**Hand-over after the visit to the regional administration**

They run citizens' service halls, libraries and a hospital foyer, and they buy by open tender. Desk staff are short, so they want a reception robot: a humanoid on a wheeled foot. It greets visitors, turns its head to them, talks, gestures with both arms, shows forms on a touch screen and leads people to the right counter. Plan for 100 a year.

**Where it works**
- Dry, heated halls with hard floors, 1:12 ramps, open stairs and doorways 800 mm clear.
- Floor docks are already installed. Each has two upward contacts, 124 mm apart, at 24 V.

**Size**
- Height between 1.4 and 1.75 m. At most 50 kg, so that two people can lift it.
- The touch area lies between 850 and 1,250 mm above the floor, for wheelchair users.
- A visitor's toes must come within 100 mm of the middle of the screen, measured fore and aft.

**What it must do**
- Drive at 1 m/s, stop within 0.6 m, and never run over a stair edge.
- Climb the ramps, and stay put on them with the power off. Staff must still be able to wheel it away when it is switched off.
- Turn its head at least 75° each way, raise a hand above its shoulder, and hold a 0.2 kg leaflet pack in each hand.
- Work a ten-hour opening day on one charge.

**People around it**
- It must neither fall nor break when someone pushes the head sideways with 30 N, or pulls a resting hand sideways with 45 N.
- Children will put fingers in its elbows. Nothing there may crush them.
- Staff need a stop control that ends all driven motion. Movement may return only after a deliberate reset.
- The tender cites EN ISO 13482.

**Upkeep**
- Caretakers change the battery on site, with the robot standing.

**Design reasoning**

**What the halls ask of it**

I budgeted 40 kg, but adding up the pieces points nearer 46 kg, so every load case uses 46. A 1:12 ramp pulls with 46 × 9.81 / 12 = 38 N. The 30 N push on the head, 1.39 m up, tips with 42 N m. The 45 N pull on a resting hand, 0.82 m up, tips with 37 N m. Stability and braking therefore shape the foot, and strength matters mainly in the arms.

**Toes near the screen, three points on the floor**

A round foot of 307 mm radius would reach about 165 mm ahead of the screen, which breaks the 100 mm limit. I use three lobes of that radius, two ahead and one behind, and draw the outline in to a radius of 180 mm between them. The front is then nearly straight and stands about 60 mm ahead of the screen.

Each lobe holds a castor. A fourth castor would move the side tipping line from about 118 mm to about 190 mm from the centre of mass. It would also rock when the robot meets a ramp askew, and its corner would sweep about 380 mm from the turning centre instead of 320. I drew three, which resist a push less, but the foot needs the fourth, on a second rear lobe: with the castors swung 18 mm inward, 46 × 9.81 × 0.172 = 78 N m, less about 28 from tyres pressed with 80 N each, withstands the 42 N m push. The rear lobes must leave the battery's way out and the radars' view free, and the rocking on ramps must be tested.

**Keeping two tyres pressed down**

Drive wheels fixed to the chassis would hang in the air at the foot of a ramp. The gap there is 118 × 265 / 383 / 12 = 7 mm. Each 140 mm wheel therefore sits on a milled aluminium swing arm with 13 mm of travel up and down.

The spring gives 3.4 N/mm × 25 mm = 85 N, or 85 × 68 / 105 = 55 N at the axle. With the weight of wheel and arm, the tyre presses with about 80 N. More would brake better, but the same force levers the robot over its castors.

The wheels are 24 V hub motors rated at 3 N m. The ramp's pull alone needs 38 / 2 × 0.07 = 1.3 N m from each; with rolling resistance I estimate 2.3 N m. Spring-applied brakes of 2 N m hold 2 × 2 / 0.07 = 57 N against the ramp's 38 N. Braking with the same torque stops 46 kg from 1 m/s in 0.40 m, or 0.45 m with 0.05 s to react.

**A steel mast, with covers that come off**

The chassis is an 8 mm steel base plate and a 6 mm deck on posts, which keeps weight low. A welded 40 × 40 × 2 mm tube carries the torso. Under the head push its foot sees 30 × 1.21 = 36 N m, about 10 MPa. Load-bearing shells could be stiff enough, but they would have to stay on during service. Here the shins slide off sideways while the robot stands.

**Shoulders that lift, elbows that fold**

A level arm with its leaflets needs about 1.2 + 1.7 + 0.95 = 3.9 N m at the shoulder. The compact servo that suits the elbow is rated at 1.5 N m, so it can't drive the shoulder directly. A 3 N m planetary gear motor sits in the torso instead and drives through 24 and 72 teeth, which gives about 8 N m after losses.

The arm bolts to a hollow spindle in two 6804 bearings, 27 mm apart. A 45 N side pull on a straight arm makes 45 × 0.486 = 22 N m, or 0.8 kN on each bearing, against a static rating of about 2.3 kN.

The elbow needs about 1.3 N m of its servo's 1.5. The forearm fork runs on the servo's horn on one side and a ball bearing on the other. The weakest metal is the 4 mm S355 arm link, where two screw holes leave 18 mm of width: 45 × 318 / 48 = 298 MPa, against a yield of 355.

Below the shoulder ball the upper arm's skin is a 2 mm rubber sleeve. It folds away from a finger, and the skin's nearest hard edge stays about 70 mm from the forearm.

**A head on the same parts**

The neck reuses the spindle unit and the elbow's servo through a 2:1 gear pair, for about 2.7 N m. A pin in a slot stops it at 87° each way. The 7 inch face display and camera sit behind a smoked visor.

**Seeing stairs before reaching them**

Four floor sensors look down at 30° from 355 mm up. The front pair meets the floor about 515 mm ahead of the front castors, beyond the 0.45 m stop. A lidar looks ahead between the front lobes, two radars watch the flanks, and five ultrasonic sensors look ahead and aft. A contact strip round the rim halts the wheels.

**One stop, and the day's energy**

The mushroom button behind the right shoulder has two contacts. Each drops its own motor relay, and the relays are in series, so one welded relay can't keep the drives live. Both stay off until the navigation computer sets them again at a reset. The control with which staff ask for it isn't in the model yet.

The battery is 24 V × 30 Ah = 720 Wh, and I estimate a mean draw of 57 W. Its 42 cells of 5 Ah stand in staggered rows within 230 × 108 mm. A tenth is held back so that a release switch can lift the wheel brakes for staff.

Seven cells in series stand at 7 × 4.2 = 29.4 V when full, which the docks' 24 V can't reach. A bought step-up charger on the base plate, under the battery, turns it into 29.4 V and gives the pack 3 A.

**Making 100 a year**

Injection moulds for shells this large would serve too few robots. The big covers are formed from ABS sheet over male tools, most with 2° of draft, and trimmed on a router. Small covers, hands and caps are sintered in PA12. Plates are laser-cut, and the torso frame is cut and bent from aluminium sheet of 2 and 4 mm. Spindles and housings are turned, and gears are hobbed in C45. Motors, bearings, castors, computers, displays and sensors are bought.

**Leads, assembly and service**

Two looms climb the mast and part at round connectors in the waist plate. Head and arm leads pass through the spindles' 12 mm bores, and each arm's lead has a plug under its shoulder cap.

Assembly runs upward: chassis, mast, hips, torso, head, arms, then shins, battery and lobe covers. To change the battery, staff lift off the rear lobe cover, remove one peg, unplug the pack and slide it out.

**Against the brief**

- **Height and doors:** met, at 1,551 mm high and 566 mm wide over the contact strip.
- **Mass, 50 kg:** estimated at 46 kg as drawn, to be weighed. The fourth castor could use up the other 4 kg, mostly in a larger base plate, so its mass has to be added up first.
- **Screen and toes:** met. The touch area spans about 980 to 1,115 mm, and the toes come to about 60 mm.
- **Speed and ramps:** speed is met by calculation, at 1 m/s on the level. Climbing isn't shown yet: at 50 kg it takes about 2 × 2.3 / 0.07 × 50 / 46 = 71 N, and at a grip of 0.4 the tyres push with about 75 N. That needs a test, and grippier tyres if they slip. Down a ramp only 57 − 38 = 19 N is left for braking, so there it keeps to 0.5 m/s and stops in about 0.3 m. The brakes hold the ramp. From rest the castors climb sills of only a few millimetres.
- **Stopping and stairs:** the 0.6 m stop is met by calculation on dry floors. Halting before a stair edge is still unproven, and the floor sensing is to be tested. At a grip of 0.4 the tyres hold with about 56 N, as braking also lightens them. That stops even the full 50 kg in 50 / (2 × 56) + 0.05 = 0.50 m, just within the floor sensors' reach. Tyres pressed with 61 N instead of 80 would need about 0.64 m, and would barely slow it down a ramp. Here 56 N of grip less 41 N of pull stops it on the ramp in about 0.45 m. Both pass narrowly, so they have to be tested on the smoothest floors. If the stop is longer there, the floor sensors must aim further ahead.
- **Wheeling it when off:** met while the reserve lasts, which is 72 / (2 × 6) = 6 h of lifted brakes. With a truly empty battery the brakes stay closed until caretakers slide in a charged pack; I have to ask the administration whether that will do.
- **Head, hands and leaflets:** met for range and torque, at 87° each way, arms raised to 150° forward, and 0.2 kg in each hand. The fingers are rigid, so how well they keep hold of a pack is to be tested.
- **Ten hours:** not certain yet. A new pack gives 24 × 30 × 0.9 / 57 = 11.4 h before shutdown. The charging diode keeps the pack some 5% short of full, which still leaves about 10.8 h, but 8% of ageing or extra draw uses up the margin. The draw has to be measured, and the pack sized for its last year. A 25 Ah pack, 0.8 kg lighter, would end at 9.5 h.
- **Dock:** met for spacing, with 24 mm contacts 124 mm apart. Charging is met by calculation if a dock gives 3 × 29.4 / 24 = 3.7 A, or about 4 A with losses, which the administration has still to confirm, as well as the height of its contacts: the robot's are fixed 12 mm above the floor. A day's 57 × 10 / 24 = 24 Ah then takes 24 / 3 = 8 h, and a little longer to top up.
- **Pushes:** missed on three castors. A castor lifts at 25 to 36 N m, below the 42 N m of the head push and the 37 N m of the hand pull. The robot then heels onto its rim, and I estimate that it goes over at about 50 N m, or at less when a steady push swings it onto the rim. A pull on a raised hand, or a push of a fifth of its weight, can topple it, and a side slope of less than 10° can lift a castor. It belongs where staff can see it. On four castors all this has to be tested again. Nor is it shown that the arm survives the hand pull: the elbow servo's output takes about 45 × 284 / 62 = 206 N sideways, which its maker has to allow. The hand's fixing also needs a pull test.
- **Fingers, stop circuit and EN ISO 13482:** designed for, to be tested and assessed. The stop's reset control has still to be added.
- **Battery change:** met as drawn, to be checked again with two rear lobes.

**Not yet steady enough for a foyer**

The fourth castor and the reset control hold up the release. The foot's outline, base plate and covers have to be worked out for two rear lobes, and may add 4 kg at most, together with any larger battery.

design.py (build123d, millimetres) builds the pieces and their assembly, and ends with product, the parts list, where each made piece names the folder of its shop programs. Its other words: bodies: what moves as one, the first standing still; joins: how the copies of a body hold; joints: a tree, each at 0 in the pose drawn; holds_by: the pair that keeps a setting, or hand, or load; stops: copies that meet at the end of a range; couples: gears, screws, belts and cables; rolls: how it runs on the floor; springs: their two ends; cables: drawn only; order: each copy with the way it comes from, and how far; show: about six seconds of the product at work; along: threaded on before the wire is fixed; in_place: wound, tied or threaded where it sits; yearly: how many are made in a year; spec: the ratings, loads, sizes and flows of such a product; drives: what moves each axis; tools: tool points with their payload. Part 1 of 5:

FILE: design.py
"""Reception humanoid on a three-lobed wheeled foot. It faces -x; its left side is -y; the neck axis is z."""

import functools
import math

from build123d import *


# ---- Axes
ARM_Y = 210  # middle plane of each arm
SHOULDER_X, SHOULDER_Z = -7, 1140
UPPER_ARM, UPPER_ARM_LEAN = 202, 3  # shoulder to elbow; degrees behind plumb
FOREARM, FOREARM_DIP, WRIST_DROP = 214, 26, 10  # elbow to wrist; degrees below level; wrist below that line
HAND_LIFT = 12  # degrees that the hand points above the forearm
EAR_X, EAR_Z = 12, 1393
AXLE_X, WHEEL_D, WHEEL_W, TRACK = -15, 140, 42, 250

# ---- Skin
WALL, HEAD_WALL, ARM_WALL = 3, 2.5, 2
DRAFT = math.tan(math.radians(2))  # shells lean in from their parting
SEAM, BOND, BUTT, PAINT = 1.2, 0.1, 0.18, 0.05  # open seam between covers; bond line; that between two halves; coat
RIM_Z0, RIM_Z1, RIM_R, RIM_PROUD = 15, 30, 5, 0.5
BUMPER_H, BUMPER_T, BUMPER_LEAD_Z, BUMPER_LEAD_TURN, BUMPER_LEAD_D, BUMPER_WAY = 10, 2.5, 23, 186, 3.4, (72, 9)  # the rim's face is a contact strip; its lead's way
FOOT_X, LOBE_SEAM, KNEE_Z = -5, 144, 420
KNEE_X, KNEE_R = 3, 109
FOOT = [  # z, centre x, radius at a lobe, radius between lobes
    (8, FOOT_X, 307, 180), (31, FOOT_X, 307, 180), (54, FOOT_X, 306, 180), (76, FOOT_X, 303, 179), (100, FOOT_X, 293, 176),
    (120, FOOT_X, 275, 172), (141, FOOT_X, 247, 167), (163, FOOT_X, 216, 161), (186, FOOT_X, 188, 154), (208, FOOT_X, 169, 147),
    (245, FOOT_X, 149, 136), (277, -3, 137, 129), (311, 1, 124, 121), (352, KNEE_X, 113, 112), (390, KNEE_X, KNEE_R, KNEE_R),
    (KNEE_Z, KNEE_X, KNEE_R, KNEE_R), (445, KNEE_X, KNEE_R, KNEE_R)]
LOBE_SHAPE = (1, 0.96, 0.83, 0.58, 0.3, 0.09, 0.02, 0.002, 0)  # share of the lobe at each 7.5 degrees from its axis
KNEE = (KNEE_X - KNEE_R, KNEE_X + KNEE_R, KNEE_R)
HIP = [  # z, front, back, half width
    (396, *KNEE), (KNEE_Z, *KNEE), (450, *KNEE), (490, -110, 120, 114), (531, -118, 130, 122), (572, -127, 142, 132), (612, -134, 153, 142),
    (654, -138, 159, 149), (690, -139, 161, 151), (722, -137, 156, 149), (747, -132, 149, 145), (769, -126, 140, 140), (791, -117, 127, 132),
    (804, -111, 115, 126), (811, -105, 105, 121), (814, -96, 92, 114), (816, -78, 72, 98)]
HIP_ARCH = [(-94, 649), (-78, 659), (-64, 682), (-52, 714), (-39, 741), (-23, 758), (-6, 763), (9, 758), (26, 739), (39, 710), (54, 675), (76, 649), (94, 645)]  # degrees aft of abeam, z
GROOVE_D, GROOVE_DEEP = 4, 1.5
JOGGLE_Z, JOGGLE_PLAY, STUB_Z, STUB_R = 410, 0.3, 826, 1.7  # the hips' ends lie inside shin and waist band
WAIST_X, WAIST_Z0, WAIST_Z1, WAIST_LAP, WAIST_WALL = -3, 814, 846, 5, 2.5
WAIST_LOW, WAIST_HIGH = (91, 113), (94, 113)  # half depth and half width of the band
TORSO_SEAM_X = -2
TORSO = [  # z, front, back, half width, fullness of the front
    (828, -86, 94, 116, 2.2), (WAIST_Z1, -102, 97, 119, 2.2), (875, -125, 100, 127, 3), (904, -151, 104, 138, 4.2), (925, -166, 107, 145, 5.2),
    (950, -177, 111, 150, 6), (996, -178, 119, 153, 6), (1057, -170, 127, 155, 6), (1115, -161, 132, 155, 5.6), (1150, -151, 133, 155, 5),
    (1178, -135, 133, 150, 4), (1196, -122, 131, 140, 3.4), (1214, -103, 124, 120, 2.8), (1228, -77, 114, 92, 2.4), (1235, -56, 104, 72, 2.2),
    (1241, -39, 91, 52, 2), (1245, -26, 70, 33, 2), (1247, -12, 30, 13, 2)]
BACK_FULLNESS = 2.5
CHEST_X, CHEST_Z, CHEST_LEAN = -148, 1048, 8  # middle of the flat front, and its lean
CHEST_WIDTH, CHEST_SPLAY, CHEST_EDGE_R, CHEST_BLEND, RING_BLEND = 264, 9, 10, 8, 6
BACK_PLATE_Z, BACK_PLATE, BACK_PLATE_T, BACK_PLATE_R = 1103, (200, 130), 5, 18
RING_X, RING_Z, RING_SLOPE, RING_D, RING_H, RING_ROUND = -99, 1212, 35, 66, 13, (1.8, 5)
COLLAR_D0, COLLAR_D1, COLLAR_Z0, COLLAR_Z1, COLLAR_TILT = 108, 85, 1240, 1282, 5
HELMET = (127, 129, 134, 143, 150, 155, 158, 161, 163, 162, 157, 152, 149, 148, 149, 146, 130, 118, 115, 119, 125, 125, 124, 125)  # radius from the ear at each 15 degrees, from the back over the crown
HEAD_HALF, CROWN_FULLNESS, CHIN_FULLNESS = 105, 2.2, 3.4
FACE = [(-122, 124), (-112, 113), (-102, 98), (-94, 84), (-88, 63), (-87, 10), (-87, -42), (-91, -63), (-98, -83), (-105, -103), (-110, -118)]  # the helmet's edge, x and z from the ear
EAR_Y, EAR_FLAT_D, EAR_FLANK, EAR_EDGE_R, EAR_D, EAR_H, LENS_D, PUPIL_D = 112, 108, 60, 6, 78, 8, 50, 26
BALL = [(-12, 71.4, -13.5), (0, 71, -13.5), (15, 69.5, -13.3), (28, 65.5, -12.5), (38, 59.5, -10.5), (45, 51.5, -6.5), (51, 38, 0), (55, 22, 4)]  # y, radius, centre above the shoulder axis
BALL_OVAL, BALL_FLAT, SHOULDER_CAP_D, SHOULDER_CAP_H = 1.05, 51, 72, 12
UPPER = [(40, -51, 44, 40), (75, -50, 44, 40), (120, -46, 43, 41), (160, -42, 42, 41), (212, -38, 40, 41)]  # below the shoulder, front, back, half width
ELBOW_CAP_D, ELBOW_CAP_H, ELBOW_CAP_RING, ELBOW_FLAT, KNUCKLE_R = 62, 12, (28, 1.6, 0.5), 36, 36  # the ring: diameter, width, depth
ELBOW_FRONT, ELBOW_BACK = (-43, 46), (44, 21)  # the upper arm's lower corners, from the elbow
SLEEVE_TOP, SLEEVE_LAP, SLEEVE_TONGUE = 78, 8, 1.4  # the seam under the ball; the tongue that is bonded behind it
FORE = [  # from the elbow, underside, top, half width
    (-14, -28, -8, 10), (-6, -39, 0, 20), (8, -47, 6, 29), (22, -53, 14, 40), (34, -57, 23, 42), (46, -60, 32, 42), (62, -62, 39, 42), (90, -64, 39, 42),
    (136, -62, 37, 40), (173, -56, 33, 36), (200, -47, 26, 32), (209, -43, 22, 29), (213, -31, 11, 20)]
CUFF_D, CUFF_LONG, WRIST_D, WRIST_LAP = 62, 10, 50, 6
PALM = [  # from the wrist, little finger's side, thumb's side, back, palm
    (6, -24, 23, -22, 22), (16, -39, 35, -27, 27), (28, -46, 45, -28, 26), (42, -51, 51, -27, 23), (57, -54, 54, -26, 19), (70, -53, 50, -25, 13),
    (82, -50, 34, -24, 6), (93, -36, 24, -22, 1), (99, -20, 16, -17, -4)]
FINGERS = [  # knuckle (along, inward, toward the thumb), radius, rise, then each bone's length and curl
    ((84, -11, 14), 10.5, 0, ((38, 12), (23, 38), (21, 72))), ((82, -12, -7.5), 10, 0, ((41, 12), (24, 42), (21, 76))),
    ((76, -11, -27.5), 9, 0, ((36, 14), (22, 48), (19, 80))), ((66, -9, -45.5), 8, 0, ((27, 14), (19, 52), (17, 82))),
    ((50, -2, 42), 12, 4, ((19, 4), (25, 14), (29, 26)))]
HAND_WALL, ROOT_CREASE = 2, 11
FINGER_STEP = 2.4  # between a finger's sections, the same outside and inside, so that its wall is even
RIB_T, RIB_W = 12, 6  # ribs behind the long seams, half under each shell
HIP_RIB_Z, SIDE_RIB_Z, SHOULDER_RIB, HELMET_RIB, ARM_RIB_END = (440, 790), (860, 1108), (62, 1172), (-68, -100), 62  # where they end

# ---- Screws; those in metal threads that have no locking nut are bought with a nylon locking patch, which their names leave out
PITCH = {3: 0.5, 4: 0.7, 5: 0.8, 6: 1, 8: 1.25, 10: 1.5}
CLEAR = {3: 3.4, 3.5: 3.8, 4: 4.5, 4.2: 4.5, 5: 5.5, 6: 6.6, 10: 10.5}
PILOT = {3.5: 2.8, 4.2: 3.4}
CAP_HEAD = {3: (5.5, 2.5), 4: (7, 3), 5: (8.5, 4), 6: (10, 5)}  # ISO 4762: diameter, key
BUTTON_HEAD = {3: (5.7, 1.65, 2), 4: (7.6, 2.2, 2.5)}  # ISO 7380: diameter, height, key
PAN_HEAD = {3.5: (6.6, 2.9), 4.2: (8, 3.5)}  # across, height
SUNK_HEAD, SPOT_FACE_D = 2.24, 9  # ISO 10642, in thread diameters; for a pan head

# ---- Chassis
BASE_Z, BASE_T, BASE_INSET, BASE_WINDOW, DECK_Z, DECK_T = RIM_Z0 + WALL, 8, 6, (164, 90), 170, 6
BASE_TOP, DECK_TOP = BASE_Z + BASE_T, DECK_Z + DECK_T
DECK_HALF = [(-120, 42), (-140, 54), (-140, 80), (-118, 102), (100, 102), (140, 60), (140, 26), (160, 12)]
DECK_WAYS = [(AXLE_X, -72), (AXLE_X, 72)]  # for cables
FORMER_T, FORMER_INSET, FORMER_HOLE_INSET, LOBE_FORMER_FROM, FLANK_FORMER_W, FLANK_BOND_W, TOE_INSET, SILL_T = 12, 20, 12, 180, 188, 136, 4.5, 5
SHIN_SCREW_TURN, LOBE_PIN_TURN, MAGNET_TURNS, PAN_SCREW_INSET, PAN_SCREW_TURNS = 27, 27, (-23, -20, 20, 23), 30, (-19, 19, 60)  # degrees from the middle of a flank, and of a lobe
LOBE_PIN_D, LOBE_PIN_LONG, LOBE_PIN_OUT, MAGNET_D, MAGNET_H = 5, 16, 5, 10, 5
CASTORS = [(-151, -194, 70), (-151, 194, -70), (232, 0, 180)]  # swivel axis, and the way that its bracket points
CASTOR_D, CASTOR_W, CASTOR_H, CASTOR_TRAIL, CASTOR_WELL_D = 50, 18, 70, 18, 92
BRACKET_T, BRACKET_R, BRACKET_W, BRACKET_LEG, BRACKET_END, BRACKET_HOLES = 5, 7.5, 50, 50, 84, [(75, -14), (75, 14)]
WHEEL_WELL = (134, 50)
RADAR_AT, RADAR, RADAR_EARS, RADAR_PITCH = (98, 108, 60), (8, 20, 44), 38, 30  # the right one: x, y, bearing; it looks through the shin into the notch between two lobes
AXLE_D, AXLE_FLATS, AXLE_LONG = 16, 13, 46
PIVOT_X, PIVOT_Y, PIVOT_Z, PIVOT_D, PIVOT_LONG, PIVOT_THREAD, POST, POST_PITCH, POST_THREAD = -120, 76, 40, 10, 25, 8, (35, 20), 22, 14
BUSH_D, BUSH_LONG, BUSH_FLANGE_D, BUSH_FLANGE = 12, 7, 18, 1
SWING_W, SWING_BOSS_R, SWING_CRANK, SWING_LEVEL = PIVOT_LONG - 2 * BUSH_FLANGE - 0.2, 12, 33, WHEEL_D / 2 - PIVOT_Z  # the arm climbs from its low pivot to the axle's level
SWING_TOP, SWING_HUMP, SWING_UNDER, SWING_STEP, SWING_END = SWING_LEVEL + 14, SWING_LEVEL + 19, SWING_LEVEL - 7.5, 128, 171
SWING_Y, SWING_AXLE, SWING_SPRING, SWING_STOP, SWING_BUMP = PIVOT_Y + BUSH_FLANGE + SWING_W / 2, AXLE_X - PIVOT_X, 68, 140, 152
CLAMP, CLAMP_T, CLAMP_PITCH = (48, 22), 8, 30  # screws at 4 N m
PEG_D, PEG_H, BUMP_PEG_H, DECK_POST_D, DECK_POST_X = 14, 26, 66, 16, 90  # the wheels drop and rise 13
SPRING_D, SPRING_WIRE, SPRING_COILS, SPRING_FREE, SPRING_FITTED = 20, 2, 8, 106, DECK_Z - PIVOT_Z - SWING_HUMP
BATTERY_X, BATTERY, BATTERY_PLAY, SKID, SKID_Y, PAD, PAD_T, PAD_SQUEEZED = 26, (230, 108, 80), 1, (180, 20), 36, (30, 15), 3, 2  # it leaves over the rear castor
STRAP_X, STRAP_W, STRAP_T, STRAP_HOLE_Y, STRAP_END = (-48, 62), 25, 2, 67, 75
LIDAR_X, LIDAR_Z, LIDAR, LIDAR_PITCH, LIDAR_LEG, LIDAR_END, LIDAR_HOLES = -146, 72, (56, 56, 41), 40, 31, 60, [(50, -20), (50, 20)]
LIDAR_SLOT_Z, LIDAR_SLOT = 102, (104, 20)
CONTACTS, CONTACT_D, CONTACT_H, CONTACT_STUD, CONTACT_NECK, CONTACT_WASHER = [(175, -62), (175, 62)], 24, 3, 14, (4.6, 2), (6.4, 18, 1.6)
CHARGER_X, CHARGER, CHARGER_EARS, CHARGER_HOLES = 113, (52, 80, 36), (52, 104), (36, 94)  # under the battery; steps the docks' 24 V up
COLUMN, COLUMN_WALL, COLUMN_R, COLUMN_FOOT, COLUMN_FOOT_T, COLUMN_BOLTS = 40, 2, 4, 100, 6, 80
KNEE_FOAM, KNEE_FOAM_SQUEEZED, KNEE_HOLE, KNEE_HOLE_R = 10, 7, 41, 3  # the hole passes any 40 x 40 tube to EN 10219
KNEE_T, KNEE_TOP, KNEE_SCREW_TURN = 6, JOGGLE_Z - KNEE_FOAM_SQUEEZED, 6
WAIST_PLATE_Z, WAIST_PLATE_T, WAIST_PLATE, WAIST_WAY_Y, AIR_WAY, AIR_WAY_X = 822, 6, (80, 100), 37, (32, 76), 44
WAIST_PLUG_D, WAIST_PLUG_TAIL, WAIST_PLUG_TOP = 20, WAIST_PLATE_T + 10, 36  # a round bulkhead connector for each loom, M20 x 1
WAIST_TOP, WAIST_TABS, WAIST_TAB_T = WAIST_PLATE_Z + WAIST_PLATE_T, [(-72, 0), (72, 0), (0, -92), (0, 92)], 4
FAN_X, FAN, FAN_H, FAN_PITCH, FAN_BORE, GROMMET_Y, GROMMET_D = 58, 60, 25, 50, 57, 45, 25
RACK_Z, RACK, RACK_T, RACK_LEG_W, UNIT, UNIT_HOLES = 290, (92, 156), 3, 24, (97, 150, 31), (76, 140)
SOCKET_DEEP, UNIT_SOCKET, UNIT_SOCKET_PITCH, UNIT_SOCKET_ROWS = 4, (12, 14), 15, 8
TIE_Z, TIE_W, TIE_T, TIE_HEAD, LOOM_Y, LOOM_D = (500, 620, 740), 4.8, 1.3, (5.6, 8, 8), 26, 12
POWER_BOARD_X, POWER_BOARD, POWER_BOARD_HOLES, BOARD_T, BOARD_LIFT = 96, (80, 110), (70, 100), 1.6, 10
PLUG_H, POWER_PLUGS = 10, {"battery": (32, -2), "wheels": (-33, -14), "torso motors": (-21, -14), "socket": (33, -21), "dock": (34.5, -36.5), "switch": (22, -49), "stop": (-22, -49),
                          "fan": (-34, -37), "converters": (-30.5, -28), "status": (1, -49), "release": (-22, -38)}
CONVERTER_BOARD_X, CONVERTER_BOARD, CONVERTER_BOARD_HOLES = -88, (124, 60), (100, 50)
CONVERTER_PLUGS = {"supply": (3, -24), "foot logic": (-21, -23), "torso logic": (21, -23), "left brake": (-55, -8), "right brake": (55, -8)}
SONAR_D, SONAR_LONG, WELL_D, WELL_LONG, WELL_DEEP, WELL_WALL, PANEL_HOLE = 18, 14, 50, 40, 30, 3, 16.2
SHIN_SONARS = [(-166, 14, 160, 176, 16), (119.5, 14, 330, 6, 13)]  # the right one of each pair: x, y, z, bearing, rise
DOCK_EYE, SOCKET_WELL, RELEASE_WELL = (129.5, 14, 290, 7, 15), (58, 114, 280, 62, 13), (63, 127, 221, 62, 13)  # in the right shin
CLIFFS = [(-105, 28, 355, 166, 7, 152), (112, 28, 355, 15, 9, 20)]  # the right one of each pair: x, y, z, the skin's bearing and rise, the beam's bearing
CLIFF_DIP, CLIFF_SLANT, CLIFF_D, CLIFF_LONG, CLIFF_SUNK = 30, 39, 12, 10, 7  # the beams meet the floor 515 ahead of the front castors and 470 behind the rear one, outside their tracks

# ---- Spindle unit of shoulders and neck: z runs outward from the inner face of its plate
PLATE_T, PLATE_R = 4, 5
BEARING_BORE, JOURNAL_D, BEARING_D, BEARING_W, BEARING_Z = 20, 20.01, 32, 7, (-9, -36)  # 6804, its inner rings pressed on
HOUSING_D, HOUSING_LIP_D, HOUSING_SPIGOT, HOUSING_PCD, RETAINER_T, ENCODER_T = 46, 28, 3.5, 39, 2, 5
JOURNAL_RELIEF_D, INNER_SPACER_BORE = 19.7, 20.1
SPINDLE_END, SPINDLE_BORE, COLLAR_D, DRUM_D, DRUM_END, SPIGOT_D, SPIGOT_H, FLANGE_PCD = -48, 12, 23, 44, 81, 20, 3, 34
CIRCLIP_GROOVE_D, CIRCLIP_GROOVE_W, CIRCLIP_T, FIT = 19, 1.3, 1.2, 0.04  # DIN 471
MODULE, BACKLASH, WHEEL_TEETH, PINION_TEETH, NECK_TEETH, GEAR_Z, GEAR_W = 1, 0.08, 72, 24, 36, 12, 8
GEAR_SLACK = 0.15  # added to the centre distances, which a laser sets
PINION_Z, PINION_HUB_D, PINION_HUB, PINION_W = 4.5, 18, 7, 9.5
STOP_R, STOP_PIN_D, STOP_PIN_SEAT, STOP_PIN_LONG, STOP_SLOT_W = 28, 6, 5.98, 20, 6.8
SHOULDER_SLOT, NECK_SLOT, MOTOR_ANGLE = (60, 240), (-87, 87), -30
MOTOR_D, MOTOR_BOSS_D, MOTOR_PCD, MOTOR_SHAFT_D = 36, 22, 28, 8
KEY, KEY_LONG, KEY_Z, KEY_SEAT, KEYWAY_TO = 2, 14, 12, 2.8, 5  # DIN 6885 A; its seat and the hub's keyway, from the axis
SERVO_CASE, SERVO_UNDER, SERVO_OVER, SERVO_EAR, SERVO_MIDDLE, SERVO_HOLES = (40.4, 20), 27, 12, 2.5, 9.5, (49.5, 10)
SERVO_SOCKET, SERVO_SOCKET_Z = (8, 3.6), (9.5, -17.5)
HORN_D, HORN_T, HORN_TOP, HORN_PCD, HORN_SCREW_WAY, HORN_RECESS = 25, 2.5, 17, 20, 8, (7, 2)

# ---- Torso frame and what it carries
CHEEK_Y, CHEEK_HALF, CHEEK_FOOT_HALF, CHEEK_TAPER_Z, CHEEK_FLANGE, CHEEK_BOLT_Y, CHEEK_FOOT_PITCH, CHEEK_TOP_PITCH = 80, 66, 40, 930, 23, 61, 50, 90
NECK_Z, COLLAR_SKIRT_Z, COLLAR_WALL, COLLAR_LEG_R, COLLAR_LEG_D, COLLAR_LEGS = 1196, 1226, 2, 48, 10, (0, 110, -110)
CROSS_X, CROSS_Z0, CROSS_Z1, CROSS_FLANGE_Z, CROSS_FLANGE_X, CROSS_SCREWS = 64, 1000, 1165, 1085, 36, [(45, 1015), (45, 1070)]
CROSS_WAY_Z, CROSS_WAY, CLIP_Z, CLIP_D, CLIP_T, CLIP_W, CLIP_SCREW, CLIP_END = 1026, (90, 24), 1078, 5, 1.2, 10, 10.5, 15.5
MOTION_BOARD, MOTION_BOARD_HOLES = (94, 110), (84, 100)
MOTION_PLUGS = {"supply": (0, -44), "left motor": (24, -44), "right motor": (-24, -44), "left encoder": (18, -2), "right encoder": (18, -9), "neck encoder": (18, -16),
                "left elbow": (-39, 40), "right elbow": (-39, 24), "neck servo": (-39, 8), "host": (38, -10)}
SERVICE_WINDOW, BACK_FRAME, BACK_FRAME_INSIDE, BACK_LEGS, BACK_LEG_D, BACK_SCREWS = (124, 98), (148, 126), (98, 74), (110, 84), 12, (60, 114)
SWITCH_X, SWITCH_Z = 132, 1209
STOP_AT, STOP_COLLAR_D, STOP_COLLAR_LONG, STOP_HOLE, STOP_HEAD_D, STOP_RISE, STOP_TRAVEL, STOP_DEEP = (93.5, 117.5, 1187.5, 42, 31), 60, 20, 22.3, 40, 39, 5, 47  # behind the right shoulder
SCREEN, SCREEN_DEEP, SCREEN_SOCKET_V, VESA, BATTEN, BATTEN_V, BATTEN_PITCH = (238, 152), 15, -60, 75, (150, 16), 87, 120
CARRIER_T, CARRIER_V0, CARRIER_V1, WING_ROOT, WING_TIP, WING_END, WING_SCREWS = 2, -112, 96, 120, 72, 176, [(165, -25), (165, 25)]
TAB_BEND, TAB, SPEAKER_ALONG, SPEAKER_Y, SPEAKER_CUT, SPEAKER_PITCH = 48, (62, 144), 33, 40, 48, 42
HOST, HOST_HOLES, HOST_SOCKET, HOST_SOCKET_PITCH = (110, 60, 22), (124, 40), (13, 9), 15
CHIN, DEPTH_EYE, SOUND_SLOT, SOUND_SLOT_PITCH, SMALL_GROMMET_D = (-142, 0, 893, 180, -42), (-121, 0, 870.5, 180, -42), (36, 5), 9, 14
RING_BORE, RING_PCD, GRILLE_D, GRILLE_T, GRILLE_Z, MICROPHONE_D, MICROPHONE_H = 52, 59, 54, 1, 10, 48, 5

# ---- Head
RISER_D, RISER_H, RISER_SPIGOT, NECK_HOLE_D, EAR_STANDOFF, EAR_PCD = 56, 12, 5, 89, 40, 34
HEAD_FLOOR_Z = NECK_Z + DRUM_END + RISER_H
FACE_X, FACE_TOP, FACE_W, FACE_NECK_W, HEAD_CHEEK_W = -55, 1503, 84, 64, 48
DISPLAY_Z, DISPLAY, DISPLAY_HOLES, CAMERA_Z, CAMERA, CAMERA_PITCH = 1395, (100, 165, 9), (70, 120), 1492, (38, 20, 8), 28
SMALL_SOCKET = (9, 4.5)  # JST GH, five ways: its plug passes a spindle's bore
VISOR_T, VISOR_GAP, BEZEL_FLOOR, BEZEL_BORE, LENS_Z = 3, 0.8, 2, 20, 4.5

# ---- Arms
LINK_T, LINK_R, LINK_DISC_D, LINK_W, LINK_NECK_W, LINK_END_D, LINK_NOTCH_D, LINK_BEND_AT, LINK_BEND, LINK_JOG = 4, 5, 66, 36, 26, 54, 42, 34, 50, 20.5
LINK_Y = ARM_Y - CHEEK_Y - DRUM_END  # the link's seat, inward of the arm's middle plane
BALL_HOLE_D, BALL_PCD, KNUCKLE_HOLE_D, KNUCKLE_PCD, KNUCKLE_SLOT, KNUCKLE_SLOT_R, ELBOW_CLEAR_R = 46, 56, 34, 46, (-39, 125), 29, 37
FORK_Y, FORK_T, FORK_R, FORK_D, FORK_WEB, FORK_W, HOOK_HOLE_D = 31, 3, 4, 56, 34, 22, 7
TUBE_D, TUBE_WALL, TUBE_END, HAND_SCREW_AT, HAND_SCREW_Y = 16, 1, 250, 240, 14
IDLER_BORE, IDLER_D, IDLER_SEAT, IDLER_W, IDLER_FLANGE_D, IDLER_FLANGE = 5, 13, 12.99, 4, 15, 1  # F695, pressed in
IDLER_SHOULDER, IDLER_SPACER_D, IDLER_SPACER, PILOT_T = 8, 8, FORK_Y - IDLER_FLANGE - LINK_Y + LINK_JOG, 1.5
ELBOW_RANGE, ELBOW_STOP_R, ELBOW_STOP_D, ELBOW_STOP_LONG = [-75, 35], 24, 5, 8
CRADLE_D, CRADLE_WALL, CRADLE_DEEP = 58, 1.6, FORK_Y - HORN_TOP + LINK_Y - LINK_JOG - LINK_T
ARM_SOCKET_R, ARM_SOCKET, ARM_PLUG, ARM_PLUG_IN = 25, (12, 8, 12), (9.6, 5.6, 16), 6  # the elbow's lead parts under the shoulder cap; the plug passes the spindle's bore
CAP_WALL, HOOK_ARC, HOOK_T, HOOK_BARB = 1.8, 17, (2, 1.7), 0.6


# ======== Patterns and features
UP, DOWN = (Align.CENTER, Align.CENTER, Align.MIN), (Align.CENTER, Align.CENTER, Align.MAX)
SIDES = (-1, 1)  # left, right


def sin(degrees):
    return math.sin(math.radians(degrees))


def cos(degrees):
    return math.cos(math.radians(degrees))


def polar(radius, degrees):
    return radius * cos(degrees), radius * sin(degrees)


def oval(degrees, fullness=2):
    """The point in that direction on a unit oval; fullness 2 is a circle, 6 nearly a square."""
    return polar((abs(cos(degrees)) ** fullness + abs(sin(degrees)) ** fullness) ** (-1 / fullness), degrees)


def circle_of(pcd, count, start=0):
    return [polar(pcd / 2, start + 360 * k / count) for k in range(count)]


def grid(wide, high, x=0, y=0):
    return [(x + i * wide / 2, y + j * high / 2) for i in SIDES for j in SIDES]


def moved(place, points):
    return [tuple((place * Pos(*point)).position)[:2] for point in points]


def facing(x, y, z, bearing, rise):
    """A plane at that point which looks that way, its x level."""
    return Plane((x, y, z), x_dir=(-sin(bearing), cos(bearing), 0), z_dir=(*polar(cos(rise), bearing), sin(rise)))


def block(x=(-999, 999), y=(-999, 999), z=(-999, 1999), mode=Mode.ADD):
    with Locations((sum(x) / 2, sum(y) / 2, sum(z) / 2)):
        Box(*(abs(high - low) for low, high in (x, y, z)), mode=mode)


def holes(d, points, plane=Plane.XY, depth=None):
    """Holes that go depth into the plane, or right through a wall that lies at it."""
    with Locations(*[plane.location * Pos(*point) for point in points]):
        Cylinder(d / 2, depth or 30, align=DOWN if depth else Align.CENTER, mode=Mode.SUBTRACT)


def tapped(d, points, plane, depth):
    """Blind threads, with the tapping drill's run-on."""
    holes(d, points, plane, depth)
    holes(d - PITCH[d], points, plane, depth + 3 * PITCH[d])


def turned(*profile):
    """The section of a round piece, from (radius, z) corners; a third number rounds that corner."""
    with BuildSketch(Plane.XZ) as section:
        with BuildLine():
            Polyline([corner[:2] for corner in profile], close=True)
        make_face()
        for r, z, size in (corner for corner in profile if len(corner) == 3):
            fillet(section.vertices().sort_by_distance((r, z, 0))[0], size)
    return section.sketch


def fold(plane, at, heading, width, angle, t, r):
    """Bends sheet that lies on the plane, at the edge whose middle is `at`; gives the plane of the flange, its x pointing on."""
    edge = Plane(plane.location * Pos(*at) * Rot(0, 0, heading))
    hinge = Axis(edge.origin + edge.z_dir * (t + r if angle > 0 else -r), -edge.y_dir if angle > 0 else edge.y_dir)
    section = Face(Wire.make_polygon([edge.from_local_coords((0, y * width / 2, z)) for y, z in ((-1, 0), (1, 0), (1, t), (-1, t))]))
    revolve(section, hinge, abs(angle))
    return flange(plane, at, heading, angle, t, r)


def flange(plane, at, heading, angle, t, r):
    rise = t + r if angle > 0 else -r
    return Plane(plane.location * Pos(*at) * Rot(0, 0, heading) * Pos(0, 0, rise) * Rot(0, -angle, 0) * Pos(0, 0, -rise))


def strip(length, width):
    Rectangle(length, width, align=(Align.MIN, Align.CENTER))


def discs(d, points=((0, 0),)):
    with BuildSketch() as sketch:
        with Locations(*points):
            Circle(d / 2)
    return sketch.sketch


def window(size, r, at=(0, 0)):
    with BuildSketch() as sketch:
        with Locations(at):
            RectangleRounded(*size, r)
    return sketch.sketch


def route_out(openings):
    """Cuts (plane, sketch, reach) to both sides of its plane."""
    for plane, sketch, reach in openings:
        extrude(plane * sketch, amount=reach, both=True, mode=Mode.SUBTRACT)


def sockets(size, places):
    """The mouths of a bought unit's sockets."""
    with Locations(*places):
        Box(*size, 2 * SOCKET_DEEP, mode=Mode.SUBTRACT)


def teeth(count):
    """The outline of an involute wheel, 20 degrees, with a tooth on +x."""
    pitch = MODULE * count / 2
    base, tip, root = pitch * cos(20), pitch + MODULE, pitch - 1.25 * MODULE
    roll = lambda r: math.degrees(math.sqrt(max(r * r / base**2 - 1, 0)) - math.acos(min(base / r, 1)))
    half = lambda r: math.degrees((math.pi * MODULE - BACKLASH) / 4 / pitch) + roll(pitch) - roll(r)
    edges = []
    for k in range(count):
        middle = 360 * k / count
        rising, falling = ([polar(r, middle + side * half(r)) for r in (root, pitch, tip)] for side in SIDES)
        edges += [Edge.make_three_point_arc(*rising), Edge.make_line(rising[2], falling[2]), Edge.make_three_point_arc(*falling[::-1]),
                  Edge.make_line(falling[0], polar(root, middle + 360 / count - half(root)))]
    return Face(Wire(edges))


# ======== Sculpted bodies
def even(rows, count):
    """Rows at even steps, on curves that pass through the given rows and never overshoot them."""
    steps = [math.hypot(b[0] - a[0], max(abs(v - u) for u, v in zip(a[1:], b[1:]))) for a, b in zip(rows, rows[1:])]
    rates = [[(v - u) / h for u, v in zip(a, b)] for a, b, h in zip(rows, rows[1:], steps)]
    slopes = [rates[0], *([2 * p * q / (p + q) if p * q > 0 else 0 for p, q in zip(a, b)] for a, b in zip(rates, rates[1:])), rates[-1]]
    out = []
    for i in range(count):
        s, k = i * sum(steps) / (count - 1), 0
        while k < len(steps) - 1 and s > steps[k]:
            s, k = s - steps[k], k + 1
        t, h = s / steps[k], steps[k]
        out.append([(1 + 2 * t) * (1 - t) ** 2 * a + t * (1 - t) ** 2 * h * p + t * t * (3 - 2 * t) * b + t * t * (t - 1) * h * q
                    for a, b, p, q in zip(rows[k], rows[k + 1], slopes[k], slopes[k + 1])])
    return out


def loop(points):
    return Wire([Edge.make_spline(points, periodic=True, parameters=[float(k) for k in range(len(points) + 1)])])


def skin(rings, inset=0.0):
    """The loft through rings of points, or the body that lies `inset` inside it everywhere."""
    last, count = len(rings) - 1, len(rings[0])
    normal = lambda i, j: (rings[i][(j + 1) % count] - rings[i][j - 1]).cross(rings[min(i + 1, last)][j] - rings[max(i - 1, 0)][j]).normalized()
    middle = rings[last // 2]
    outward = math.copysign(1, normal(last // 2, 0).dot(middle[0] - middle[count // 2]))
    wires = []
    for i, ring in enumerate(rings):
        points = [p - normal(i, j) * outward * inset for j, p in enumerate(ring)]
        if i in (0, last):  # the ends stay flat
            way = (ring[count // 3] - ring[0]).cross(ring[2 * count // 3] - ring[0]).normalized()
            level = sum(p.dot(way) for p in points) / count
            points = [p + way * (level - p.dot(way)) for p in points]
        wires.append(loop(points))
    return Solid.make_loft(wires)


def section_ring(low, high, half, count, fullness=2, draft=DRAFT):
    """(u, y) round a section from low to high, for the half at -y: it leans in from the parting y = 0."""
    points = [oval(90 + 360 * k / count, fullness) for k in range(count)]
    return [((low + high) / 2 + u * ((high - low) / 2 + draft * half * v), half * v) for u, v in points]


def foot_ring(z, x, lobe, flank):
    shares = (LOBE_SHAPE + LOBE_SHAPE[-2:0:-1]) * 3
    ring = [Vector(x, 0, z) + Vector(*polar(flank + (lobe - flank) * share, 7.5 * k)) for k, share in enumerate(shares)]
    return ring[8:] + ring[:8]


def foot_points(inset, z=0):
    """The foot's outline at its sole, from the flank at 60 degrees on, every 7.5 degrees."""
    ring = foot_ring(z, *FOOT[0][1:])
    return [p + Vector(0, 0, 1).cross(ring[(k + 1) % len(ring)] - ring[k - 1]).normalized() * inset for k, p in enumerate(ring)]


def foot_outline(inset, z=0):
    return Face(loop(foot_points(inset, z)))


def foot_point(inset, turn):
    """Where that outline lies in that direction."""
    ray = Edge.make_line((FOOT_X, 0), Vector(FOOT_X, 0) + polar(400, turn))
    return tuple(foot_outline(inset).edge().find_intersection_points(ray)[0])[:2]


def rim_outline(inset, z):
    return foot_outline(inset - RIM_PROUD + (RIM_Z1 - z) * 1.5 * DRAFT, z)


def pan_body(inset=0.0, top=RIM_Z1):
    with BuildPart() as pan:
        loft([rim_outline(inset, z) for z in (RIM_Z0 + inset, top)])
        fillet(pan.edges().group_by(Axis.Z)[0], RIM_R - inset)
    return pan.part


@functools.cache
def foot_body(inset=0.0):
    return skin([foot_ring(*row) for row in even(FOOT, 34)], inset)


def hip_ring(z, front, back, half, count):
    return [Vector(u, y, z) for u, y in section_ring(front, back, half, count, draft=DRAFT * min(max(z - HIP[2][0], 0) / 100, 1))]


@functools.cache
def hip_body(inset=0.0):
    """The left half of thighs and hips, with a joggle below and a stub above."""
    spigot, step = KNEE_R - WALL - JOGGLE_PLAY - inset, KNEE_Z + 0.87 * inset
    with BuildPart() as hips:
        with BuildSketch(Plane.XZ.shift_origin((KNEE_X, 0, 0))) as joggle:
            Polygon((0, HIP[0][0] + 2), (spigot, HIP[0][0] + 2), (spigot, step), (KNEE_R + 0.2 - inset, step + 0.5), (KNEE_R + 0.6 - inset, step + 12),
                    (200, step + 60), (200, WAIST_Z0 - BOND - inset), (0, WAIST_Z0 - BOND - inset), align=None)
            if not inset:
                fillet(joggle.vertices().sort_by(Axis.Y)[3], WALL)
                fillet(joggle.vertices().sort_by_distance((spigot, step, 0))[0], 1.15)
        revolve(axis=Axis((KNEE_X, 0, 0), (0, 0, 1)))
        add(skin([hip_ring(*row, 24) for row in even(HIP, 46)], inset), mode=Mode.INTERSECT)
        with BuildSketch(Plane((WAIST_X, 0, WAIST_Z0 - 10))):
            Ellipse(*(half - WAIST_WALL - JOGGLE_PLAY - inset for half in WAIST_LOW), rotation=0)
        extrude(amount=STUB_Z - WAIST_Z0 + 20)
        if not inset:
            fillet(hips.faces().filter_by(Plane.XY).sort_by(Axis.Z)[-2].inner_wires()[0].edges(), STUB_R)
    return hips.part


def hip_groove():
    """The path of the ball that cuts the arch."""
    rows, path = even(HIP, 400), []

    def point(turn, z):
        a, b = next((a, b) for a, b in zip(rows, rows[1:]) if b[0] > z)
        _, front, back, half = (p + (q - p) * (z - a[0]) / (b[0] - a[0]) for p, q in zip(a, b))
        return Vector((front + back) / 2 + sin(turn) * ((back - front) / 2 - DRAFT * half * cos(turn)), -half * cos(turn), z)

    for turn, z in even(HIP_ARCH, 41):
        out = (point(turn + 1, z) - point(turn - 1, z)).cross(point(turn, z + 1) - point(turn, z - 1)).normalized()
        path.append(point(turn, z) + out * (GROOVE_D / 2 - GROOVE_DEEP))
    return Edge.make_spline(path)


@functools.cache
def torso_body(side, inset=0.0):
    """side -1: the body that the chest shell is cut from; 1: the back shell's."""
    rings = []
    for z, front, back, half, fullness in even(TORSO, 36):
        depth = back - TORSO_SEAM_X if side > 0 else TORSO_SEAM_X - front
        points = [oval(180 + 7.5 * k, BACK_FULLNESS if side > 0 else fullness) for k in range(48)]
        rings.append([Vector(TORSO_SEAM_X + side * depth * u, (half - DRAFT * min(depth, half) * u) * v, z) for u, v in points])
    return skin(rings, inset)


CHEST = Plane((CHEST_X, 0, CHEST_Z), x_dir=(0, -1, 0), z_dir=(-cos(CHEST_LEAN), 0, sin(CHEST_LEAN)))
RING = Plane((RING_X, 0, RING_Z), x_dir=(0, -1, 0), z_dir=(-sin(RING_SLOPE), 0, cos(RING_SLOPE)))


@functools.cache
def chest_body(inset=0.0):
    """The torso's front, flatted for the screen, its two cheeks and the microphone ring."""
    half, reach = CHEST_WIDTH / 2 - inset * (1 - sin(CHEST_SPLAY)) / cos(CHEST_SPLAY), 400
    wide = half + reach * sin(CHEST_SPLAY) / cos(CHEST_SPLAY)
    with BuildPart() as chest:
        with BuildSketch(Plane(CHEST.offset(-inset).origin, x_dir=CHEST.x_dir, z_dir=CHEST.y_dir)) as wedge:
            Polygon((-half, 0), (half, 0), (wide, reach), (-wide, reach), align=None)
            fillet(wedge.vertices().group_by(Axis.Y)[0], CHEST_EDGE_R - inset)
        extrude(amount=reach, both=True)
        add(torso_body(-1, inset), mode=Mode.INTERSECT)
        fillet(chest.faces().filter_by(CHEST)[0].edges().sort_by(Axis.Z)[0], CHEST_BLEND - inset)
        split(bisect_by=RING.offset(-inset), keep=Keep.BOTTOM)
        fillet(chest.faces().filter_by(RING)[0].edges(), RING_BLEND - inset)
    return chest.part


@functools.cache
def helmet_body(inset=0.0):
    """The left half of the head with its ear boss, about the ear's axis."""
    rings, mean = [], sum(HELMET) / len(HELMET)
    for step in range(-2, 17):
        ring = []
        for k, radius in enumerate(HELMET):
            out, wide = oval(max(step, 0) * 5, CROWN_FULLNESS + (CHIN_FULLNESS - CROWN_FULLNESS) * max(-sin(15 * k), 0) ** 2)
            y = -HEAD_HALF * (wide if step > 0 else sin(step * 5))
            x, z = polar((mean + (radius - mean) * out**2) * out + DRAFT * y * out, 15 * k)
            ring.append(Vector(x, y, z))
        rings.append(ring)
    flat, top, high = EAR_FLAT_D / 2 - inset * (1 - cos(EAR_FLANK)) / sin(EAR_FLANK), inset - EAR_Y, 34
    with BuildPart() as head:
        with BuildSketch() as boss:
            Polygon((0, top), (flat, top), (flat + high * cos(EAR_FLANK) / sin(EAR_FLANK), top + high), (0, top + high), align=None)
            fillet(boss.vertices().sort_by(Axis.X)[2], EAR_EDGE_R - inset)
        revolve(axis=Axis.Y)
        add(skin(rings, inset))
    return head.part


@functools.cache
def upper_arm_body(inset=0.0):
    """The -y half of shoulder ball and upper arm, hanging from the shoulder axis."""
    ball = [[Vector(r * cos(a), -y, z + BALL_OVAL ** ((r - BALL[-2][1]) / (BALL[1][1] - BALL[-2][1])) * r * sin(a)) for a in range(-90, 270, 20)] for y, r, z in even(BALL, 16)]
    tube = [[Vector(u, y, -down) for u, y in section_ring(front, back, half, 20, 2.2)] for down, front, back, half in even(UPPER, 8)]
    with BuildPart() as arm:
        add(skin(ball, inset))
        add(skin(tube, inset))
        split(bisect_by=Plane.XZ.offset(BALL_FLAT - inset), keep=Keep.BOTTOM)
    return arm.part


def sleeve_body(inset, top, bottom):
    """The upper arm's tube, both halves, between two depths below the shoulder."""
    rows, rings = even(UPPER, 200), []
    for down in (top + (bottom - top) * k / 4 for k in range(5)):
        _, front, back, half = min(rows, key=lambda row: abs(row[0] - down))
        left = section_ring(front, back, half, 20, 2.2)[5:16]
        rings.append([Vector(u, y, -down) for u, y in left + [(u, -y) for u, y in left[-2:0:-1]]])
    return skin(rings, inset)


@functools.cache
def forearm_body(inset=0.0):
    """The -y half of knuckle and forearm, pointing along -x from the elbow axis."""
    tube = [[Vector(-along, y, u) for u, y in section_ring(low, high, half, 20, 2.3)] for along, low, high, half in even(FORE, 36)]
    flat, rim = ELBOW_FLAT - inset, ELBOW_CAP_D / 2 - 0.8 * inset
    with BuildPart() as arm:
        with BuildSketch() as knuckle:
            with BuildLine():
                ThreePointArc((KNUCKLE_R - inset + 0.4, 12), (KNUCKLE_R - inset - 1, -12), (rim, -flat))
                Polyline((rim, -flat), (0, -flat), (0, 12), (KNUCKLE_R - inset + 0.4, 12))
            make_face()
            if not inset:
                fillet(knuckle.vertices().sort_by_distance((rim, -flat, 0))[0], ARM_WALL)
        revolve(axis=Axis.Y)
        add(skin(tube, inset))
        with Locations(Plane.XZ.offset(flat)):  # scoop for the cap
            Cone(rim + 2 + inset, rim + 22 + inset, 10, align=(Align.CENTER, Align.CENTER, Align.MIN), mode=Mode.SUBTRACT)
        with Locations(Location((25 - FOREARM, 0, -WRIST_DROP), (0, -90, 0))):
            Cylinder(WRIST_D / 2 - inset, 25 + 3 * WRIST_LAP, align=UP)
    return arm.part


def finger_body(knuckle, radius, rise, bones, inset):
    """A curled finger from inside the palm to its tip, creased at each joint."""
    joints = [sum(length for length, _ in bones[:k + 1]) for k in range(len(bones))]
    tip, dome, root = joints[-1] - inset, 0.8 * radius - inset, -16
    creases = [ROOT_CREASE] * (joints[0] > 2 * ROOT_CREASE) + joints[:-1]
    count = round((tip - dome - root) / FINGER_STEP)
    stations = [root + (tip - dome - root) * k / count for k in range(count)] + [tip - dome + dome * sin(a) for a in range(0, 81, 20)]
    centre, rings, last = Vector(-knuckle[0], *knuckle[1:]), [], 0
    for s in stations:
        curl = bones[0][1] + sum((b[1] - a[1]) * (0.5 + 0.5 * math.tanh((s - joint) / 5)) for a, b, joint in zip(bones, bones[1:], joints))
        way = Vector(-cos(curl), sin(curl), sin(rise * (1 - s / 25))).normalized()
        centre, last = centre + way * (s - last), s
        r = radius * (1 - 0.15 * max(s, 0) / joints[-1] - 0.4 * (min(s, 0) / root) ** 2) - inset
        r -= 0.5 if inset else sum(1.1 * math.exp(-((s - joint) / 2.4) ** 2) for joint in creases)
        r *= math.sqrt(1 - (max(s - tip + dome, 0) / dome) ** 2)
        across = Vector(0, 0, 1).cross(way).normalized()
        rings.append([centre + (across * cos(a) + way.cross(across) * sin(a)) * r for a in range(0, 360, 36)])
    return skin(rings)


def hand_bodies(inset=0.0):
    """Palm and fingers of the left hand, pointing along -x from the wrist, the palm toward +y."""
    palm = [[Vector(-along, (back + front + (front - back) * v) / 2, (low + high + (high - low) * u) / 2) for u, v in (oval(90 + 18 * k, 2.5) for k in range(20))]
            for along, low, high, back, front in even(PALM, 16)[bool(inset):]]
    return [body.rotate(Axis.Y, HAND_LIFT) for body in (skin(palm, inset), *(finger_body(*finger, inset) for finger in FINGERS))]


# ======== Shells
ON_FOOT = [Pos(FOOT_X, 0, 0) * Rot(0, 0, turn) * Pos(-FOOT_X, 0, 0) for turn in (0, 120, 240)]
LOBE_PINS = [foot_point(FORMER_HOLE_INSET, side * LOBE_PIN_TURN) for side in SIDES]
MAGNETS = [foot_point(FORMER_HOLE_INSET, turn) for turn in MAGNET_TURNS]
FLANK_SCREWS = [foot_point(FORMER_HOLE_INSET, 180 + side * SHIN_SCREW_TURN) for side in SIDES]
PIN_HOLES, SHIN_SCREWS, PAN_SCREWS = ([point for place in ON_FOOT for point in moved(place, points)]
                                      for points in (LOBE_PINS, FLANK_SCREWS, [foot_point(PAN_SCREW_INSET, turn) for turn in PAN_SCREW_TURNS]))
WHEEL_WELLS = [(AXLE_X, side * TRACK / 2) for side in SIDES]
SOLE = Plane((0, 0, RIM_Z0), x_dir=(1, 0, 0), z_dir=(0, 0, -1))
SONARS = [facing(x, side * y, z, side * bearing, rise) for side in SIDES for x, y, z, bearing, rise in SHIN_SONARS] + [facing(*CHIN)]
WELLS = [facing(SWITCH_X, 0, SWITCH_Z, 0, 0), facing(*SOCKET_WELL), facing(*RELEASE_WELL)]  # main switch, charging socket, brake release
BUMPER_LEAD = facing(FOOT_X + FOOT[0][3] * cos(BUMPER_LEAD_TURN), FOOT[0][3] * sin(BUMPER_LEAD_TURN), BUMPER_LEAD_Z, BUMPER_LEAD_TURN, 0)
STOP = facing(*STOP_AT)
BACK = facing(0, 0, BACK_PLATE_Z, 0, 0)
SKIRT_Z = RIM_Z1 + SEAM
KNEE_SCREWS = [facing(*(Vector(KNEE_X, 0, KNEE_TOP - KNEE_T / 2) + polar(KNEE_R, side * turn)), side * turn, 0) for side in SIDES for turn in (KNEE_SCREW_TURN, 180 - KNEE_SCREW_TURN)]


def cliff_plane(side, x, y, z, bearing, rise, beam):
    """Looks along the beam; its x leans toward the skin's normal."""
    ray, normal = facing(x, side * y, z, side * beam, -CLIFF_DIP), facing(0, 0, 0, side * bearing, rise).z_dir
    return Plane(ray.origin, x_dir=normal - ray.z_dir * normal.dot(ray.z_dir), z_dir=ray.z_dir)


CLIFF_EYES = [cliff_plane(side, *cliff) for side in SIDES for cliff in CLIFFS]


def pan_openings():
    under = lambda points: [(x, -y) for x, y, *_ in points]
    return [(SOLE, sketch, 5) for sketch in (
        discs(CASTOR_WELL_D, under(CASTORS)), *(window(WHEEL_WELL, 10, at) for at in under(WHEEL_WELLS)), discs(CLEAR[4], under(PAN_SCREWS)), discs(CLEAR[6], under(CONTACTS)))]


def make_rim_pan():
    with BuildPart() as pan:
        add(pan_body())
        add(pan_body(WALL, RIM_Z1 + 2), mode=Mode.SUBTRACT)
        route_out(pan_openings())
        holes(BUMPER_LEAD_D, [(0, 0)], BUMPER_LEAD)
    return pan.part


def make_lobe_cover():
    with BuildPart() as cover:
        add(foot_body())
        block(x=(FOOT_X + LOBE_SEAM + SEAM / 2, 999), z=(SKIRT_Z, KNEE_Z), mode=Mode.INTERSECT)
        add(foot_body(WALL), mode=Mode.SUBTRACT)
    return cover.part


def former_outline(x, y):
    """A stretch of the band that lies inside the covers' lower edge."""
    with BuildSketch() as outline:
        add(foot_outline(WALL + 2 * BOND))
        add(foot_outline(FORMER_INSET), mode=Mode.SUBTRACT)
        Polygon((x[0], y[0]), (x[1], y[0]), (x[1], y[1]), (x[0], y[1]), align=None, mode=Mode.INTERSECT)
    return outline.sketch

def make_lobe_former():
    """Bonded inside a lobe cover."""
    with BuildPart() as former:
        extrude(former_outline((FOOT_X + LOBE_FORMER_FROM, 999), (-999, 999)), amount=FORMER_T)
        holes(CASTOR_WELL_D, [moved(place.inverse(), [castor[:2]])[0] for place, castor in zip(ON_FOOT, CASTORS[::-1])])
        holes(LOBE_PIN_D + BOND, LOBE_PINS)
        holes(MAGNET_D + 2 * BOND, MAGNETS)
    return former.part


def make_shin_former(t, start):
    """Bonded inside a shin."""
    with BuildPart() as former:
        extrude(former_outline((-999, FOOT_X), (start, FLANK_FORMER_W / 2)), amount=t)
        with BuildSketch():
            add(foot_outline(0))
            add(foot_outline(TOE_INSET), mode=Mode.SUBTRACT)
            Rectangle(999, FLANK_BOND_W, mode=Mode.SUBTRACT)
        extrude(amount=t, mode=Mode.SUBTRACT)
        holes(CLEAR[4], FLANK_SCREWS)
    return former.part


def make_flank_former():
    return make_shin_former(FORMER_T, -FLANK_FORMER_W / 2)


def make_nose_former():
    """Half a flank former, where the shins part."""
    return make_shin_former(FORMER_T, 1)


def make_sill():
    """Lifts a shin's former above the rim, so that the shin slides out sideways.."""
    return make_shin_former(SILL_T, -FLANK_FORMER_W / 2)


def arch(side):
    """Where the shin ends toward the front lobe of that side."""
    x, y = polar(LOBE_SEAM - SEAM / 2, side * 120)
    return facing(FOOT_X + x, y, 0, side * 120, 0)


def shin_eyes(side):
    """Two sonars, two cliff sensors and, on the right, the dock's receiver.."""
    return [plane for plane in (*SONARS[:-1], *CLIFF_EYES, facing(*DOCK_EYE)) if plane.origin.Y * side > 0]


def shin_openings(side):
    """The lidar's slot and, on the right, the wells of charging socket and brake release.."""
    slot = facing(FOOT_X - FOOT[4][3], 0, LIDAR_SLOT_Z, 180, 0), window(LIDAR_SLOT, 6), 10
    return [slot, *[(well, discs(WELL_D + 2 * BOND), 12) for well in WELLS[1:] if side > 0]]


@functools.cache
def make_left_shin():
    with BuildPart() as shin:
        add(foot_body())
        block((-999, FOOT_X + LOBE_SEAM - SEAM / 2), (-BOND, -999), (SKIRT_Z, KNEE_Z - SEAM / 2), Mode.INTERSECT)
        split(bisect_by=arch(-1), keep=Keep.BOTTOM)
        add(foot_body(WALL), mode=Mode.SUBTRACT)
        route_out(shin_openings(-1) + [(plane, discs(SONAR_D + 2 * BOND), SONAR_LONG) for plane in shin_eyes(-1)])
        bore, rim = CLEAR[3] / 2, SUNK_HEAD * 1.5 + 0.05
        for screw in KNEE_SCREWS[:2]:  # countersunk
            revolve(screw * turned((0, 2), (rim + 2, 2), (bore, bore - rim), (bore, -2 * WALL), (0, -2 * WALL)), Axis(screw.location), mode=Mode.SUBTRACT)
    return shin.part


def make_right_shin():
    with BuildPart() as shin:
        add(mirrored(make_left_shin()))
        route_out([*shin_openings(1)[-2:], (shin_eyes(1)[-1], discs(SONAR_D + 2 * BOND), SONAR_LONG)])
    return shin.part


def mirrored(left):
    with BuildPart() as right:
        add(left)
        mirror(about=Plane.XZ, mode=Mode.REPLACE)
    return right.part


@functools.cache
def make_left_hip():
    path = hip_groove()
    with BuildPart() as hip:
        add(hip_body())
        block(y=(-999, -BUTT / 2), z=(JOGGLE_Z + BOND, STUB_Z), mode=Mode.INTERSECT)
        add(hip_body(WALL), mode=Mode.SUBTRACT)
        with BuildSketch(Plane(path @ 0, x_dir=(path % 0).cross(Vector(0, 0, 1)), z_dir=path % 0)):
            Circle(GROOVE_D / 2)
        sweep(path=Wire([path.trim(k / 8, (k + 1) / 8) for k in range(8)]), mode=Mode.SUBTRACT)
    return hip.part


def make_right_hip():
    return mirrored(make_left_hip())


def make_rib(inside, parting, across, up):
    """Follows the inside of two shells across their parting, within those limits."""
    edge = parting.offset(RIB_T / 2)
    outline = edge.to_local_coords((inside & edge * Rectangle(4000, 4000)).faces().sort_by(SortBy.AREA)[-1].outer_wire())
    limits = Pos(sum(across) / 2, sum(up) / 2) * Rectangle(across[1] - across[0], up[1] - up[0])
    line = Wire(ShapeList(outline.intersect(limits.face()).edges()))
    count = round(line.length / 5)
    inward = math.copysign(1, Vector(0, 0, 1).cross(line % 0.5).dot(Face(outline).center() - line @ 0.5))
    outer, inner = ([line @ (k / count) + Vector(0, 0, inward).cross(line % (k / count)) * inset for k in range(count + 1)] for inset in (2 * BOND, 2 * BOND + RIB_W))
    with BuildPart() as rib:
        with BuildSketch(edge):
            with BuildLine():
                Spline(outer)
                Spline(inner)
                for end in (0, -1):
                    Line(outer[end], inner[end])
            make_face()
        extrude(amount=-RIB_T)
    return rib.part


def make_hip_rib(side):
    return make_rib(hip_body(WALL), Plane.XZ, sorted((0, side * 999)), HIP_RIB_Z)


def make_front_hip_rib():
    return make_hip_rib(-1)


def make_rear_hip_rib():
    return make_hip_rib(1)


def make_waist_band():
    high = WAIST_Z1 + WAIST_LAP - WAIST_Z0
    with BuildPart() as band:
        for wall, mode in ((0, Mode.ADD), (WAIST_WALL, Mode.SUBTRACT)):
            for z, halves in ((0, WAIST_LOW), (high, WAIST_HIGH)):
                with BuildSketch(Plane.XY.offset(z)):
                    Ellipse(*(half - wall for half in halves))
            loft(mode=mode)
        chamfer(band.faces().sort_by(Axis.Z)[0].inner_wires()[0].edges(), STUB_R - JOGGLE_PLAY)
        with BuildSketch(Plane.XY.offset(WAIST_TOP - WAIST_Z0)):  # tabs onto the waist plate
            for x, y in WAIST_TABS:
                SlotCenterPoint((1.2 * x, 1.2 * y), (x, y), 16)
            Ellipse(*(half - 0.5 for half in WAIST_LOW), mode=Mode.INTERSECT)
        extrude(amount=WAIST_TAB_T)
        holes(CLEAR[4], WAIST_TABS, Plane.XY.offset(WAIST_TOP - WAIST_Z0))
    return band.part


def make_button_well():
    """Keeps a switch or the charging socket sunk below the skin."""
    r, floor = WELL_D / 2, -WELL_DEEP - WELL_WALL
    with BuildPart() as well:
        revolve(turned((r, 0, 1.2), (r - WELL_WALL, 0, 1.2), (r - WELL_WALL, -WELL_DEEP, 2), (PANEL_HOLE / 2, -WELL_DEEP), (PANEL_HOLE / 2, floor),
                       (r - 2, floor), (r - 2, -WELL_LONG), (r - 0.6, -WELL_LONG), (r, 1 - WELL_LONG)), Axis.Z)
    return well.part


def make_cliff_hood():
    """Aims a cliff sensor down through the shin."""
    r, seat, end = SONAR_D / 2, CLIFF_D / 2 + BOND, -CLIFF_SUNK - CLIFF_LONG
    with BuildPart() as hood:
        revolve(turned((seat + 0.5, end), (r - 0.5, end), (r, end + 0.5), (r, r), (seat + 0.5, r), (seat - 1, -CLIFF_SUNK), (seat, -CLIFF_SUNK), (seat, end + 0.5)), Axis.Z)
        split(bisect_by=Plane(Rot(0, CLIFF_SLANT, 0)).offset(-0.3), keep=Keep.BOTTOM)
    return hood.part


def make_stop_collar():
    """A flat yellow ground on which the stop button stands proud, for a palm to strike and a hand to turn.."""
    r, end = STOP_COLLAR_D / 2, -STOP_COLLAR_LONG
    with BuildPart() as collar:
        revolve(turned((STOP_HOLE / 2, 0), (r, 0, 1.5), (r, end + 1), (r - 0.6, end), (r - WELL_WALL, end), (r - WELL_WALL, -WELL_WALL, 1), (STOP_HOLE / 2, -WELL_WALL)), Axis.Z)
    return collar.part


def torso_openings():
    """For the neck collar and the shoulder spindles; chest and back each have their share."""
    neck = Plane((0, 0, COLLAR_Z0)), discs(COLLAR_D0 + 2), 16
    return [neck, *[(facing(SHOULDER_X, side * TORSO[8][3], SHOULDER_Z, side * 90, 0), discs(DRUM_D + 4), 14) for side in SIDES]]


def chest_openings():
    """Screen, microphones, loudspeakers, a sonar and the depth camera.."""
    slots = [window(SOUND_SLOT, SOUND_SLOT[1] / 2 - 0.01, (side * SPEAKER_Y, k * SOUND_SLOT_PITCH)) for side in SIDES for k in range(-2, 3)]
    return [(CHEST, window([size + 2 for size in SCREEN], 6), 5), (RING, discs(10), 5), (RING, discs(CLEAR[3], circle_of(RING_PCD, 2)), 5),
            *[(eye, discs(SONAR_D + 2 * BOND), 8) for eye in (SONARS[-1], facing(*DEPTH_EYE))], *[(SONARS[-1], slot, 12) for slot in slots], *torso_openings()]


def make_chest():
    with BuildPart() as chest:
        add(chest_body())
        block(x=(-999, TORSO_SEAM_X - SEAM / 4), z=(WAIST_Z1, 1999), mode=Mode.INTERSECT)
        add(chest_body(WALL), mode=Mode.SUBTRACT)
        route_out(chest_openings())
    return chest.part


def back_openings():
    """The service window and screw holes under the back plate, the main switch's well and the stop button's collar."""
    skin_at = BACK.offset(TORSO[8][2] - 6)
    return [(skin_at, window(SERVICE_WINDOW, 6), 20), (skin_at, discs(CLEAR[4.2], grid(*BACK_SCREWS)), 20), (WELLS[0].offset(-20), discs(WELL_D + 2 * BOND), 24),
            (STOP, discs(STOP_COLLAR_D + 2 * BOND), STOP_COLLAR_LONG + 4), *torso_openings()]


def make_back():
    with BuildPart() as back:
        add(torso_body(1))
        block(x=(TORSO_SEAM_X + SEAM / 4, 999), z=(WAIST_Z1, 1999), mode=Mode.INTERSECT)
        add(torso_body(1, WALL), mode=Mode.SUBTRACT)
        route_out(back_openings())
    return back.part


CHEST_PARTING, BACK_PARTING = (facing(TORSO_SEAM_X, 0, 0, bearing, 0) for bearing in (180, 0))


def make_side_rib():
    return make_rib(chest_body(WALL), CHEST_PARTING, (0, 999), SIDE_RIB_Z)


def make_shoulder_rib():
    return make_rib(torso_body(1, WALL), BACK_PARTING, *[(start, 1999) for start in SHOULDER_RIB])


def back_seats():
    """Where the heads of the back plate's screws bear: a little under its skin."""
    rows = even(TORSO, 200)
    skin_x = lambda z: min(rows, key=lambda row: abs(row[0] - z))[2]
    return [BACK.location * Pos(u, v, round(skin_x(BACK_PLATE_Z + v)) + 1.5) for u, v in grid(*BACK_SCREWS)]
